## Background
Machine shops with BT50 machining centres drill, ream and mill with small round-shank tools. They need a tool holder, an ER20 collet chuck, that joins these tools to the large spindle. Tools are changed at a bench; the holder then waits in a magazine until the changer arm fetches it. We expect to sell 3,000 a year.

## Goals
- Take standard ER20 collets for shanks of 1 to 13 mm, including plain ones that close by 1 mm on diameter.
- Come with a collet for 10 mm h9 shanks that keeps through-tool coolant in at 80 bar, the machine's pump pressure.
- Hold a 10 mm end mill against 10 Nm and 1,500 N sideways, 30 mm ahead of the holder.
- Run out by no more than 0.015 mm, 30 mm ahead of the holder.
- Let go of the collet on loosening, without knocking.
- Let the user preset a 10 mm shank's depth over at least 10 mm, from the tool end, with the pull stud fitted.

## Constraints
- Spindle end to MAS 403 BT50: 7:24 taper, 69.85 mm at the gauge line and 101.8 mm long; flange 100 mm across, from 3 to 38 mm ahead of the gauge line; 60° changer groove; two slots for 25.4 mm keys.
- Pull stud: 25 mm pilot and M24 x 3 thread, full to 45 mm deep.
- Tool end to DIN 6499 ER20, with the M25 x 1.5 clamping thread, so that spares interchange. Users tighten to 80 Nm at most.
- Front face no more than 80 mm from the gauge line; nothing ahead of the flange over 40 mm across, to reach into workpieces.
- Mass up to 4.2 kg, for the magazine.
- Spindle speed up to 12,000 rpm, balanced to G6.3.
- Wet with coolant, among chips.

**Design reasoning**

## What the spindle fixes and what the cutter asks

The taper, flange, changer groove, key slots and stud seat are given. My freedom lies ahead of the flange and inside the bore.

The largest load comes from the user's spanner. At 80 Nm and a friction coefficient of 0.12, the axial force is 80 Nm / (0.24 + 1.66 + 2.17 mm) = 20 kN; the three terms are thread lead, thread friction and friction on the collet's head. Well oiled, at 0.08, it reaches 29 kN. The cutter adds 1,500 N, 30 mm ahead of the front face.

## A short nose in one piece with the taper

A separate nose screwed into the flange would let one spindle end serve several chucks. It also puts another thread and locating face between taper and tool, and each adds run-out. I make taper, flange and nose one body.

The front face may stand 80 mm from the gauge line. I set it at 70. At 80, the cutter's lever to the foot of the nose would grow from 59 to 69 mm, 17 % more bending. At 70, with a plain collet fully closed, the nut still stops 8.6 mm short of the flange. That leaves room for the thread's last turn and a 3 mm fillet.

A weak section in bending is that last turn, 23 mm outside and 15.9 mm inside. It sees 1,500 N x 55.7 mm / 920 mm³ = 91 MPa, before the notch is counted.

## Closing the collet and pulling it out again

The nut's 30° seat pushes the collet into an 8° socket. Closing a plain collet by 1 mm takes 0.5 x (1/tan 8° + 1/tan 30°) = 4.42 mm of nut travel. The nut's inner lip starts 4.8 mm off the nose, so 0.38 mm remains.

An 8° cone has a slope of 0.14, hardly more than friction, so the collet can stick. The nut has to pull it out by its groove. A concentric lip with the same hold would have a bore of 18.95 mm, and a 21 mm head would have to shrink by 2 mm to pass. Plain collets close by 1 mm. I bore the lip to 20.95 mm and 1 mm off centre instead. The collet goes in tilted by about 10°, and the lip then overlaps its head by 1 mm on one side.

The nut is 34 mm across and 19 mm long, with a 30 mm hexagon. That keeps it inside the 40 mm limit. A 27 mm hexagon would leave 0.4 mm of wall over the thread relief; 30 mm leaves 1.9 mm.

## Keeping 80 bar behind the tool

A sealing disc in front of the collet is one answer. The seat starts only 0.4 mm behind the nut's face, so a disc would lengthen the nose, and every shank size would need its own. I seal in the collet itself.

It has eight 0.5 mm slits from each end. Those from the tail stop 2 mm inside the socket's lead-in. Those from the face stop 2 mm short of the tail's chamfer. Socket and shank then close every slit. The price is that this collet takes its nominal size only.

## Setting depth from the front

A stop screwed in from the rear is simple, but the pull stud hides it. I put an M12 screw behind the socket and turn it with a 5 mm hexagon key through the collet. Its face can move 13.7 mm between the collet's tail and the end of the 13.5 mm shank bore.

A 4 mm hole carries the coolant through the screw. That is four times the area of two 1.4 mm drill ducts, so the screw costs only about 6 % of the pressure. A locknut would need a second tool down the bore; a nylon plug in the screw's side rubs on the body's thread and stops it creeping.

## A hard socket inside a tough thread

The socket and taper must resist wear, yet the wall between socket and thread root is only about 1.6 mm at the mouth. Through-hardened steel would be brittle there. I choose 20MnCr5 with a 0.8 mm case, and stop off the nose's outside and the inner threads so that they stay tough.

At 20 kN the socket is spread by 20 / tan(8° + 6.8°) = 76 kN. Divided by 2π, that is 12 kN of hoop force over about 66 mm² of wall: 180 MPa on average, and about 310 MPa at the oiled 29 kN.

The nut is also case-hardened 20MnCr5. The collet is cut from wear steel already at 450 HB, because hardening after slitting would distort it. The stop screw is 42CrMo4 and its plug PA6.

## Balance at 12,000 rpm

G6.3 allows 6.3 mm/s / 1,257 rad/s x 3.7 kg = 18.5 g mm. The eccentric lip alone gives 2.7 g mm, which three 1.5 mm holes in the back of the nut's skirt cancel. They stay out of the face, which is the hoop round the seat. Each body is corrected by a 5 mm hole in the groove floor, its angle and depth set by the balancer; 5 mm deep removes 31 g mm.

## Making 3,000 a year

Turned from bar, the body would start at over 9.9 kg and end at about 3.6. At this volume a forging is worth its dies. It parts through the flange, and the taper gives its own draft. Turning, slot milling, hardening and grinding follow. The slots keep the cutter's round end and have a 1 mm floor radius against quench cracks.

The nut is turned from bar with thread and seat in one chucking, so that they share an axis, and its seat is ground after hardening. The collet's cones and bore are ground while it is solid, and slitting comes last. Stop screw and plug are turned. The pull stud is bought by the user to suit the machine.

## Assembly

Press the plug into the stop screw and run the screw in from the nose. Tilt the collet into the nut until it clips, then start both on the nose and turn the nut by hand until the collet seats.

## Check against the brief

- **BT50, stud and ER20 interfaces:** met as drawn: taper 69.85 mm at the gauge line and 101.8 mm long, flange 100 mm across from 3 to 38 mm, 60° groove, 25.7 mm slots; 25 mm pilot, M24 x 3 full to 45 mm; 8° socket, M25 x 1.5.
- **Shanks of 1 to 13 mm, 1 mm closure:** met at nominal sizes; the bore is 13.5 mm and 0.38 mm of nut travel is spare. That is thin: a collet whose cone is 0.1 mm undersize would use nearly all of it. The tolerances of collet, socket and nut must be added up, and the lip thinned if they need more.
- **10 Nm on a 10 mm shank:** met by calculation; 0.12 x 76 kN x 5 mm gives 46 Nm at full tightening.
- **1,500 N sideways:** to be tested. The thread's last turn bends at 91 MPa, before the notch and the nut's pull are counted; the collet's hold on the shank under this load isn't worked out. All three sums are due before release.
- **80 Nm tightening:** to be tested. I estimate some 800 MPa at the mouth of the nut's seat, about where the core of 20MnCr5 yields. That hoop and the nose's thin mouth must first be worked out at the oiled 29 kN. If they don't bear it, the hoop must be thickened, and the nose, whose wall is fixed by the standard socket and thread, needs a stronger steel.
- **Coolant at 80 bar:** to be tested, as the seal is metal to metal. Plain collets leak at their slits.
- **Run-out of 0.015 mm:** to be tested.
- **Release without knocking:** to be tested, as the lip pulls on one side of the head only and the cone is close to sticking.
- **Depth setting of 10 mm:** met, 13.7 mm with the supplied collet, and 10.1 mm with a plain one that closes fully and sinks 3.6 mm. Shanks under 6.5 mm enter the screw's mouth, so the stop doesn't serve them properly.
- **Front face within 80 mm:** met, 70 mm.
- **Nose within 40 mm:** met, 34 mm.
- **Mass up to 4.2 kg:** met at 3.7 kg, so the taper needs no lightening pockets.
- **G6.3 at 12,000 rpm:** to be tested on each body; the user's stud and tool add their own error.
- **Coolant and chips:** to be tested. The nut, the stop screw and the body's unground faces are blackened and oiled; the collet's slits must be blown clean at each tool change.

Two points stay open. The nut must never be tightened on an empty collet, whose segments then bend unsupported; nothing in the design prevents it, so I must ask the buyer whether a warning on the nut will do. Collets and nuts are wear parts, and the buyer has yet to say what life they need.

design.py (build123d, millimetres) builds the pieces and their assembly, and ends with product, the parts list, where each made piece names the folder of its shop programs. Its other words: bodies: what moves as one, the first standing still; joins: how the copies of a body hold; joints: a tree, each at 0 in the pose drawn; holds_by: the pair that keeps a setting, or hand, or load; stops: copies that meet at the end of a range; order: each copy with the way it comes from, and how far; show: about six seconds of the product at work; comes_out: pulls right out; part_of: the larger machine; yearly: how many are made in a year; spec: the ratings, loads, sizes and flows of such a product; turn: leaves its place by turning.

FILE: design.py
"""BT50 collet chuck for ER20 collets, gauge length 70. Each piece is drawn along z, tool end up."""

from math import cos, radians, sin, sqrt, tan

from build123d import *


# Body, spindle end: MAS 403 BT50. z = 0 is the gauge line.
GAUGE_D, TAPER_L, TAPER_SLOPE, END_CHAMFER = 69.85, 101.8, 7 / 48, 1.5
RELIEF_D, RELIEF_RAMP, RELIEF_FILLET = 68.6, 0.8, 1
FLANGE_D, FLANGE_BACK, FLANGE_FRONT = 100, 3, 38
BACK_CHAMFER, FRONT_CHAMFER = 1, 0.5
VEE_Z, VEE_W, VEE_ROOT_D, VEE_ANGLE = 23.2, 15, 85, 30
SLOT_W, SLOT_FLOOR, SLOT_END, SLOT_FILLET, SLOT_CHAMFER = 25.7, 35.4, 34, 1, 0.8
BALANCE_D, BALANCE_ANGLE = 5, -49  # on the heavy side, wherever the balancer finds it on each ground body
BALANCE_DEPTH = 5  # as deep as the reading asks, here 31 g mm
PILOT_D, PILOT_L, PILOT_CHAMFER = 25, 13, 1.5  # seat of a MAS 403 BT50 pull stud
PILOT_RELIEF_D, PILOT_RELIEF_W = 26.5, 3
GROOVE_R = 0.5  # corners of the inner grooves, against quench cracks
STUD_D, STUD_PITCH, REAR_BORE_DEPTH = 24, 3, 92
STUD_DEPTH = 54  # to the tap's tip: with a lead of three pitches, 45 are full
DRILL_POINT = 140

# Body, tool end: DIN 6499 ER20 chuck, M25 x 1.5.
GAUGE_LENGTH = 70  # to the face of the open collet
NOSE_D, NOSE_PITCH, NOSE_FILLET = 25, 1.5, 3  # crests, neck and fillet are ground, the flanks turned
THREAD_END, RUN_OUT_DEPTH, RUN_OUT_R = 44.3, 1, 0.5  # the last turn, a vee next to the neck
NOSE_CHAMFER, LEAD_IN = 1, 0.3  # lead-in of the socket and of the collet's bore
SOCKET_D, SOCKET_ANGLE = 20, 8
SHANK_BORE_D, SHANK_BORE_DEPTH = 13.5, 34  # passes a 13 mm shank

# Nut: DIN 6499 ER20, hexagon type. z = 0 is its face.
NUT_D, NUT_L, NUT_FACE_D, NUT_CHAMFER, NUT_EDGE = 34, 19, 29, 1.6, 0.5
HEX_AF, HEX_L = 30, 9.5
MOUTH_D, SEAT_L = 16.5, 3.2  # the 30 degree seat
RECESS_D = 23.4  # room for the collet's head to tilt in
LIP_D, LIP_OFFSET, LIP_FRONT, LIP_BACK = 20.95, 1, 5.4, 6.4  # eccentric lip, for heads of 21 to 21.2
CLIP_TILT, CLIP_PIVOT = 10, (-7.5, 0, -11)  # the head clicks past the lip, the cone clear of the thread's crests
TRIM_D, TRIM_DEPTH, TRIM_R, TRIM_SPREAD = 1.5, 4.5, 14.75, 15  # three holes that balance the lip
NUT_RELIEF_D, NUT_RELIEF_W = 26.2, 3

# Collet: DIN 6499, ER20, the steel-sealed kind for coolant, for a 10 h9 shank that passes right through it.
# No slit leads from its tail to the air: the socket and the shank shut them all. z = 0 is its face.
COLLET_D, COLLET_L, COLLET_BORE, COLLET_GAUGE = 21, 31.5, 10, 11.2
HEAD_L, HEAD_CONE_L, HEAD_ANGLE = 4.8, 4.3, 30
GROOVE_D, GROOVE_W, TAIL_CHAMFER = 17.4, 2.8, 0.5
SLITS, SLIT_W = 8, 0.5  # from each end
SEAL_LAND = 2  # unbroken cone, inside the socket, beyond the end of each slit
SAW_D, SAW_OFFSET = 40, 22  # the arc in which a slit ends
COLLAPSE = 1  # on the diameter, of the plain collets that the chuck also takes

# Stop screw, M12. z = 0 is the face that the shank stands on.
STOP_D, STOP_PITCH, STOP_L, STOP_CHAMFER = 12, 1.75, 30, 1.2
KEY_AF, KEY_DEPTH, KEY_HOLE_DEPTH = 5.1, 6, 8  # each end takes a 5 mm key
KEY_MOUTH_D = 6.5  # leads the key in, and uncovers the ducts in a drill's end
COOLANT_D = 4

# Locking plug of nylon, pressed into the stop screw's side and shut in by the body's thread. z = 0 is its foot.
PLUG_D, PLUG_L, PLUG_CHAMFER = 3.1, 3, 0.4
POCKET_D, POCKET_FLOOR, POCKET_Z = 3, 2.8, -18

# Sizes that follow
END_Z = -TAPER_L
NOSE_Z = GAUGE_LENGTH - COLLET_GAUGE
VEE_ROOT_W = VEE_W - (FLANGE_D - VEE_ROOT_D) * tan(radians(VEE_ANGLE))
RUN_OUT_W = 2 * (RUN_OUT_DEPTH + RUN_OUT_R) * tan(radians(30))
SLOT_CENTRE = SLOT_END - SLOT_W / 2
SLOT_SIDE_TOP = sqrt(FLANGE_D**2 - SLOT_W**2) / 2
SOCKET_SLOPE, HEAD_SLOPE = tan(radians(SOCKET_ANGLE)), tan(radians(HEAD_ANGLE))
SOCKET_L = (SOCKET_D - SHANK_BORE_D) / 2 / SOCKET_SLOPE
POINT_SLOPE = 1 / tan(radians(DRILL_POINT / 2))
REAR_BORE_D = STUD_D - STUD_PITCH
STOP_THREAD_FRONT = NOSE_Z - SHANK_BORE_DEPTH - (SHANK_BORE_D - STOP_D) / 2 * POINT_SLOPE
STOP_THREAD_BACK = END_Z + REAR_BORE_DEPTH + (REAR_BORE_D - STOP_D) / 2 * POINT_SLOPE
MOUTH_L = HEAD_CONE_L - (COLLET_D - MOUTH_D) / 2 / HEAD_SLOPE
NUT_THREAD_END = -LIP_BACK - NUT_RELIEF_W
CLAMP_TRAVEL = COLLAPSE / 2 * (1 / SOCKET_SLOPE + 1 / HEAD_SLOPE)  # the collet sinks into socket and seat

LEAN, ROLL, NUT_TURN = 16, -38, -4
NUT_Z = GAUGE_LENGTH
STOP_Z = 28
HEIGHT = FLANGE_D / 2 * cos(radians(LEAN)) - FLANGE_BACK * sin(radians(LEAN))
POSE = Pos(0, 0, HEIGHT) * Rot(0, LEAN - 90, 0) * Rot(0, 0, ROLL)
NUT_PLACE = POSE * Pos(0, 0, NUT_Z) * Rot(0, 0, NUT_TURN)
STOP_PLACE = POSE * Pos(0, 0, STOP_Z)
PLUG_PLACE = STOP_PLACE * Pos(POCKET_FLOOR, 0, POCKET_Z) * Rot(0, 90, 0)
OUT = Vector(-cos(radians(LEAN)), 0, sin(radians(LEAN)))


def taper_r(z):
    """Radius of the 7:24 taper."""
    return GAUGE_D / 2 + z * TAPER_SLOPE


def cone_r(z):
    """Radius of the collet's 8 degree cone."""
    return SOCKET_D / 2 + (z + COLLET_GAUGE) * SOCKET_SLOPE


def head_r(z):
    """Radius of the collet's 30 degree head, and of its seat in the nut."""
    return COLLET_D / 2 - (z + HEAD_CONE_L) * HEAD_SLOPE


def saw_centre(z, way):
    """Where the saw stops, going that way, for a slit that ends at z on the collet's cone."""
    return z - way * sqrt((SAW_D / 2) ** 2 - (SAW_OFFSET - cone_r(z)) ** 2)


FACE_SLIT_END = saw_centre(TAIL_CHAMFER + SEAL_LAND - COLLET_L, -1)
TAIL_SLIT_END = saw_centre(-COLLET_GAUGE - LEAD_IN - SEAL_LAND, 1)


def corners_at(sketch, d):
    return sketch.vertices().filter_by(lambda v: abs(2 * v.X - d) < 0.01)


def make_body():
    rim, nose, root, relief = FLANGE_D / 2, NOSE_D / 2, VEE_ROOT_D / 2, RELIEF_D / 2
    tip, pilot_end, last_turn = END_Z + END_CHAMFER, END_Z + PILOT_L, nose - RUN_OUT_DEPTH - RUN_OUT_R
    with BuildPart() as body:
        # Taper, relief, flange and nose
        with BuildSketch(Plane.XZ) as outline:
            Polygon((0, END_Z), (taper_r(tip) - END_CHAMFER, END_Z), (taper_r(tip), tip),
                    (GAUGE_D / 2, 0), (relief, RELIEF_RAMP), (relief, FLANGE_BACK),
                    (rim - BACK_CHAMFER, FLANGE_BACK), (rim, FLANGE_BACK + BACK_CHAMFER),
                    (rim, FLANGE_FRONT - FRONT_CHAMFER), (rim - FRONT_CHAMFER, FLANGE_FRONT),
                    (nose, FLANGE_FRONT), (nose, NOSE_Z - NOSE_CHAMFER), (nose - NOSE_CHAMFER, NOSE_Z),
                    (0, NOSE_Z), align=None)
            fillet(outline.vertices().sort_by_distance((relief, FLANGE_BACK))[0], RELIEF_FILLET)
            fillet(outline.vertices().sort_by_distance((nose, FLANGE_FRONT))[0], NOSE_FILLET)
            # Groove for the changer arm
            Polygon((root, VEE_Z - VEE_ROOT_W / 2), (rim, VEE_Z - VEE_W / 2), (rim, VEE_Z + VEE_W / 2),
                    (root, VEE_Z + VEE_ROOT_W / 2), align=None, mode=Mode.SUBTRACT)
            # Last turn of the nose thread
            Polygon((last_turn, THREAD_END), (nose, THREAD_END - RUN_OUT_W / 2), (nose, THREAD_END + RUN_OUT_W / 2),
                    align=None, mode=Mode.SUBTRACT)
            fillet(corners_at(outline, 2 * last_turn), RUN_OUT_R)
        revolve(axis=Axis.Z)
        # Stud seat, stop screw's thread and collet socket: one passage for the coolant
        with BuildSketch(Plane.XZ) as passage:
            Polygon((0, END_Z), (PILOT_D / 2 + PILOT_CHAMFER, END_Z), (PILOT_D / 2, END_Z + PILOT_CHAMFER),
                    (PILOT_D / 2, pilot_end - PILOT_RELIEF_W), (PILOT_RELIEF_D / 2, pilot_end - PILOT_RELIEF_W),
                    (PILOT_RELIEF_D / 2, pilot_end), (STUD_D / 2, pilot_end),
                    (STUD_D / 2, END_Z + STUD_DEPTH - STUD_PITCH), (REAR_BORE_D / 2, END_Z + STUD_DEPTH),
                    (REAR_BORE_D / 2, END_Z + REAR_BORE_DEPTH), (STOP_D / 2, STOP_THREAD_BACK),
                    (STOP_D / 2, STOP_THREAD_FRONT), (SHANK_BORE_D / 2, NOSE_Z - SHANK_BORE_DEPTH),
                    (SHANK_BORE_D / 2, NOSE_Z - SOCKET_L), (SOCKET_D / 2 - LEAD_IN * SOCKET_SLOPE, NOSE_Z - LEAD_IN),
                    (SOCKET_D / 2 + LEAD_IN, NOSE_Z), (0, NOSE_Z), align=None)
            fillet(corners_at(passage, PILOT_RELIEF_D), GROOVE_R)
        revolve(axis=Axis.Z, mode=Mode.SUBTRACT)
        # Two drive slots, chamfered at the rim along their sides and round their end
        with BuildPart(mode=Mode.PRIVATE) as slot:
            with BuildSketch(Plane.YZ.offset(SLOT_FLOOR)):
                SlotOverall(2 * SLOT_END, SLOT_W, rotation=90)
            extrude(amount=rim - SLOT_FLOOR)
            fillet(slot.faces().sort_by(Axis.X)[0].edges(), SLOT_FILLET)
            with BuildSketch(Plane.YZ.offset(SLOT_SIDE_TOP - SLOT_CHAMFER)):
                Rectangle(SLOT_W, 2 * SLOT_CENTRE)
            extrude(amount=2 * SLOT_CHAMFER, taper=-45)
            with BuildSketch(Plane.YZ.offset(rim - SLOT_CHAMFER)):
                with Locations((0, SLOT_CENTRE)):
                    Circle(SLOT_W / 2)
            extrude(amount=2 * SLOT_CHAMFER, taper=-45)
        with PolarLocations(0, 2):
            add(slot.part, mode=Mode.SUBTRACT)
        # Balancing hole in the groove's floor
        with PolarLocations(root, 1, BALANCE_ANGLE), Locations(Pos(0, 0, VEE_Z) * Rot(0, 90, 0)):
            Hole(BALANCE_D / 2, BALANCE_DEPTH)
    return body.part


def make_nut():
    rim, thread, relief = NUT_D / 2, NOSE_D / 2, NUT_RELIEF_D / 2
    with BuildPart() as nut:
        # Face and skirt, then thread, relief, lip, recess and seat
        with BuildSketch(Plane.XZ) as section:
            Polygon((MOUTH_D / 2, 0), (NUT_FACE_D / 2, 0), (rim, -NUT_CHAMFER),
                    (rim, NUT_EDGE - NUT_L), (rim - NUT_EDGE, -NUT_L),
                    (thread + NUT_EDGE, -NUT_L), (thread, NUT_EDGE - NUT_L),
                    (thread, NUT_THREAD_END), (relief, NUT_THREAD_END), (relief, -LIP_BACK),
                    (MOUTH_D / 2, -LIP_BACK), (MOUTH_D / 2, -LIP_FRONT), (RECESS_D / 2, -LIP_FRONT),
                    (RECESS_D / 2, -SEAT_L), (head_r(-SEAT_L), -SEAT_L), (MOUTH_D / 2, -MOUTH_L), align=None)
            fillet(corners_at(section, NUT_RELIEF_D) + corners_at(section, RECESS_D), GROOVE_R)
        revolve(axis=Axis.Z)
        # The lip's bore lies off centre, so that the collet can be tilted in and out
        with BuildSketch(Plane.XY.offset(-LIP_BACK)):
            with Locations((LIP_OFFSET, 0)):
                Circle(LIP_D / 2)
        extrude(amount=LIP_BACK - LIP_FRONT + GROOVE_R, mode=Mode.SUBTRACT)
        # Balancing holes on the lip's wide side, in the back of the skirt: the face is the hoop that holds the seat
        with BuildSketch(Plane.XY.offset(-NUT_L)):
            with PolarLocations(TRIM_R, 3, 180 - TRIM_SPREAD, 2 * TRIM_SPREAD, endpoint=True):
                Circle(TRIM_D / 2)
        extrude(amount=TRIM_DEPTH, mode=Mode.SUBTRACT)
        # Six flats for a 30 mm spanner, which run out at 45 degrees
        with BuildPart(mode=Mode.PRIVATE) as flat:
            with BuildSketch(Plane.XZ):
                Polygon((HEX_AF / 2, 0), (HEX_AF / 2, -HEX_L), (HEX_AF, -HEX_L - HEX_AF / 2), (HEX_AF, 0), align=None)
            extrude(amount=rim, both=True)
        with PolarLocations(0, 6):
            add(flat.part, mode=Mode.SUBTRACT)
    return nut.part


def make_collet():
    bore, shoulder, tail = COLLET_BORE / 2, -HEAD_L - GROOVE_W, TAIL_CHAMFER - COLLET_L
    with BuildPart() as collet:
        # Head, extraction groove and seating cone
        with BuildSketch(Plane.XZ):
            Polygon((bore, -LEAD_IN), (bore + LEAD_IN, 0), (head_r(0), 0),
                    (COLLET_D / 2, -HEAD_CONE_L), (COLLET_D / 2, -HEAD_L),
                    (GROOVE_D / 2, -HEAD_L), (GROOVE_D / 2, shoulder), (cone_r(shoulder), shoulder),
                    (cone_r(tail), tail), (cone_r(tail) - TAIL_CHAMFER, -COLLET_L), (bore, -COLLET_L), align=None)
        revolve(axis=Axis.Z)
        # Slits from the face and from the tail in turn make it a zigzag spring
        for start, end, angle in ((0, FACE_SLIT_END, 0), (-COLLET_L, TAIL_SLIT_END, 180 / SLITS)):
            with BuildPart(mode=Mode.PRIVATE) as slit:
                with BuildSketch(Plane.XZ):
                    SlotCenterPoint((SAW_OFFSET, start), (SAW_OFFSET, end), SAW_D)
                extrude(amount=SLIT_W / 2, both=True)
            with PolarLocations(0, SLITS, angle):
                add(slit.part, mode=Mode.SUBTRACT)
    return collet.part


def make_stop_screw():
    r, key, hole, mouth = STOP_D / 2, KEY_AF / 2, COOLANT_D / 2, KEY_MOUTH_D / 2
    with BuildPart() as screw:
        # Front half of the threaded plug, drilled through for the coolant
        with BuildSketch(Plane.XZ):
            Polygon((mouth, 0), (r - STOP_CHAMFER, 0), (r, -STOP_CHAMFER), (r, -STOP_L / 2), (hole, -STOP_L / 2),
                    (hole, -KEY_HOLE_DEPTH - (key - hole) * POINT_SLOPE), (key, -KEY_HOLE_DEPTH), (key, key - mouth),
                    align=None)
        revolve(axis=Axis.Z)
        # Sockets for an ISO 2936 hexagon key, put in through the collet, or for a long one from the rear
        with BuildSketch():
            RegularPolygon(key, 6, major_radius=False)
        extrude(amount=-KEY_DEPTH, mode=Mode.SUBTRACT)
        mirror(about=Plane.XY.offset(-STOP_L / 2))
        # Pocket for the locking plug
        with Locations(Pos(r, 0, POCKET_Z) * Rot(0, 90, 0)):
            Hole(POCKET_D / 2, r - POCKET_FLOOR)
    return screw.part


def make_locking_plug():
    with BuildPart() as plug:
        with BuildSketch():
            Circle(PLUG_D / 2)
        extrude(amount=PLUG_L)
        chamfer(plug.edges().filter_by(GeomType.CIRCLE), PLUG_CHAMFER)
    return plug.part


def on_axis(z):
    return Vector(0, 0, HEIGHT) + OUT * z


def thread(male, d, pitch, start, end):
    return {"male": male, "d": d, "pitch": pitch, "from": [0, 0, start], "to": [0, 0, end]}


if __name__ == "__main__":
    assembly = Compound(children=[
        POSE * make_body(),  # Body-1
        NUT_PLACE * make_nut(),  # Nut-1
        POSE * Pos(0, 0, NUT_Z) * make_collet(),  # Collet-1
        STOP_PLACE * make_stop_screw(),  # Stop screw-1
        PLUG_PLACE * make_locking_plug(),  # Locking plug-1
    ])

# Turns of the nut from the seated collet: off the nose, a plain collet fully shut, lip on the nose
NUT_OFF, NUT_SHUT, NUT_HOME = ((z - NUT_Z) / NOSE_PITCH * 360 for z in (
    NOSE_Z + NUT_L, NUT_Z - CLAMP_TRAVEL, NOSE_Z + LIP_BACK))
STOP_IN = (NUT_Z - COLLET_L - STOP_Z) / STOP_PITCH * 360
STOP_OUT = (STOP_THREAD_BACK - STOP_Z) / STOP_PITCH * 360

product = {
    "name": "BT50 ER20 collet chuck",
    "yearly": 3000,
    "pieces": {
        # Blackened, then ground bright on taper, rim, groove flanks, neck and crests; one finish
        "Body": {"folder": "body", "material": "case-hardening steel 20MnCr5", "finish": "ground steel",
                 "threads": [thread(True, NOSE_D, NOSE_PITCH, NOSE_Z, THREAD_END),
                             thread(False, STUD_D, STUD_PITCH, END_Z + PILOT_L, END_Z + STUD_DEPTH),
                             thread(False, STOP_D, STOP_PITCH, STOP_THREAD_FRONT, STOP_THREAD_BACK)]},
        "Nut": {"folder": "nut", "material": "case-hardening steel 20MnCr5", "finish": "blackened steel",
                "threads": [thread(False, NOSE_D, NOSE_PITCH, -NUT_L, NUT_THREAD_END)]},
        "Collet": {"folder": "collet", "material": "wear steel 450 HB", "finish": "ground steel"},
        "Stop screw": {"folder": "stop_screw", "material": "alloy steel 42CrMo4", "finish": "blackened steel",
                       "threads": [thread(True, STOP_D, STOP_PITCH, 0, -STOP_L)]},
        "Locking plug": {"folder": "locking_plug", "material": "PA6", "finish": "white plastic"},
    },
    "bodies": {"holder": ["Body-1"], "nut": ["Nut-1"], "collet": ["Collet-1"], "stop": ["Stop screw-1", "Locking plug-1"]},
    "joins": [["Locking plug-1", "Stop screw-1", "press"]],
    "joints": [
        # Friction holds the nut, on a thread that the collet, wedged on the tool's shank, keeps loaded
        {"name": "clamp", "type": "screw", "on": "holder", "moves": "nut", "at": on_axis(NOSE_Z), "axis": OUT,
         "pitch": NOSE_PITCH, "range": [NUT_HOME, NUT_OFF], "comes_out": True, "holds_by": ["Collet-1", "Body-1"]},
        # The collet stands still in the socket, and the nut's seat and lip turn on its head
        {"name": "swivel", "type": "hinge", "on": "nut", "moves": "collet", "at": on_axis(NUT_Z - SEAT_L), "axis": OUT},
        {"name": "length", "type": "screw", "on": "holder", "moves": "stop", "at": on_axis(STOP_Z), "axis": OUT,
         "pitch": STOP_PITCH, "range": [STOP_OUT, STOP_IN], "comes_out": True, "holds_by": ["Locking plug-1", "Body-1"]},
    ],
    # In use the shank stops the nut first: within 0.2 in the sealed collet, within CLAMP_TRAVEL in a plain one
    "stops": [{"joint": "clamp", "at": NUT_HOME, "between": ["Nut-1", "Body-1"]}],
    "order": [
        {"put": ["Body-1"]},
        {"group": "stop", "steps": [
            {"put": ["Stop screw-1"]},
            {"put": ["Locking plug-1"], "from": PLUG_PLACE.z_axis.direction, "travel": 2 * PLUG_L}]},
        {"put": ["@stop"], "from": OUT, "travel": NOSE_Z - STOP_Z + STOP_L},
        {"group": "nut and collet", "steps": [
            {"put": ["Nut-1"]},
            {"put": ["Collet-1"], "from": -OUT, "travel": NUT_L,
             "turn": {"at": (NUT_PLACE * Pos(CLIP_PIVOT)).position,
                      "axis": NUT_PLACE.y_axis.direction, "angle": CLIP_TILT}}]},
        {"put": ["@nut and collet"], "from": OUT, "travel": COLLET_L},
    ],
    "show": [
        {"move": {"clamp": NUT_OFF, "swivel": -NUT_OFF}, "seconds": 2.5},
        {"move": {"length": -720}, "seconds": 0.5},
        {"move": {"length": 0}, "seconds": 0.5},
        {"move": {"clamp": 0, "swivel": 0}, "seconds": 2.5},
    ],
    "part_of": "machining centre",
    "spec": {
        "grams": 3700,
        "mates": [["Body-1", "BT50 holder", on_axis(0), OUT], ["Body-1", "BT50 stud seat", on_axis(END_Z), -OUT],
                  ["Body-1", "ER20 chuck", on_axis(NOSE_Z), OUT], ["Nut-1", "ER20 nut"], ["Collet-1", "ER20 collet"]],
        "work": [{"drive": "clamp", "by": "arm", "out": "clamp", "travel": -NUT_SHUT}],
        "loads": [{"joint": "clamp", "newton_metres": 80}, {"in": "Body-1", "bar": 80},
                  {"on": "Collet-1", "newtons": 1500, "way": [0, 1, 0], "at": on_axis(NUT_Z)}],
        # From the hollow pull stud to the sealed collet's bore, where the tool's ducts are the only way out
        "flows": [{"of": "coolant", "bar": 80, "in": on_axis(END_Z + 2), "out": on_axis(NUT_Z - 2), "bore": COOLANT_D}],
    },
}
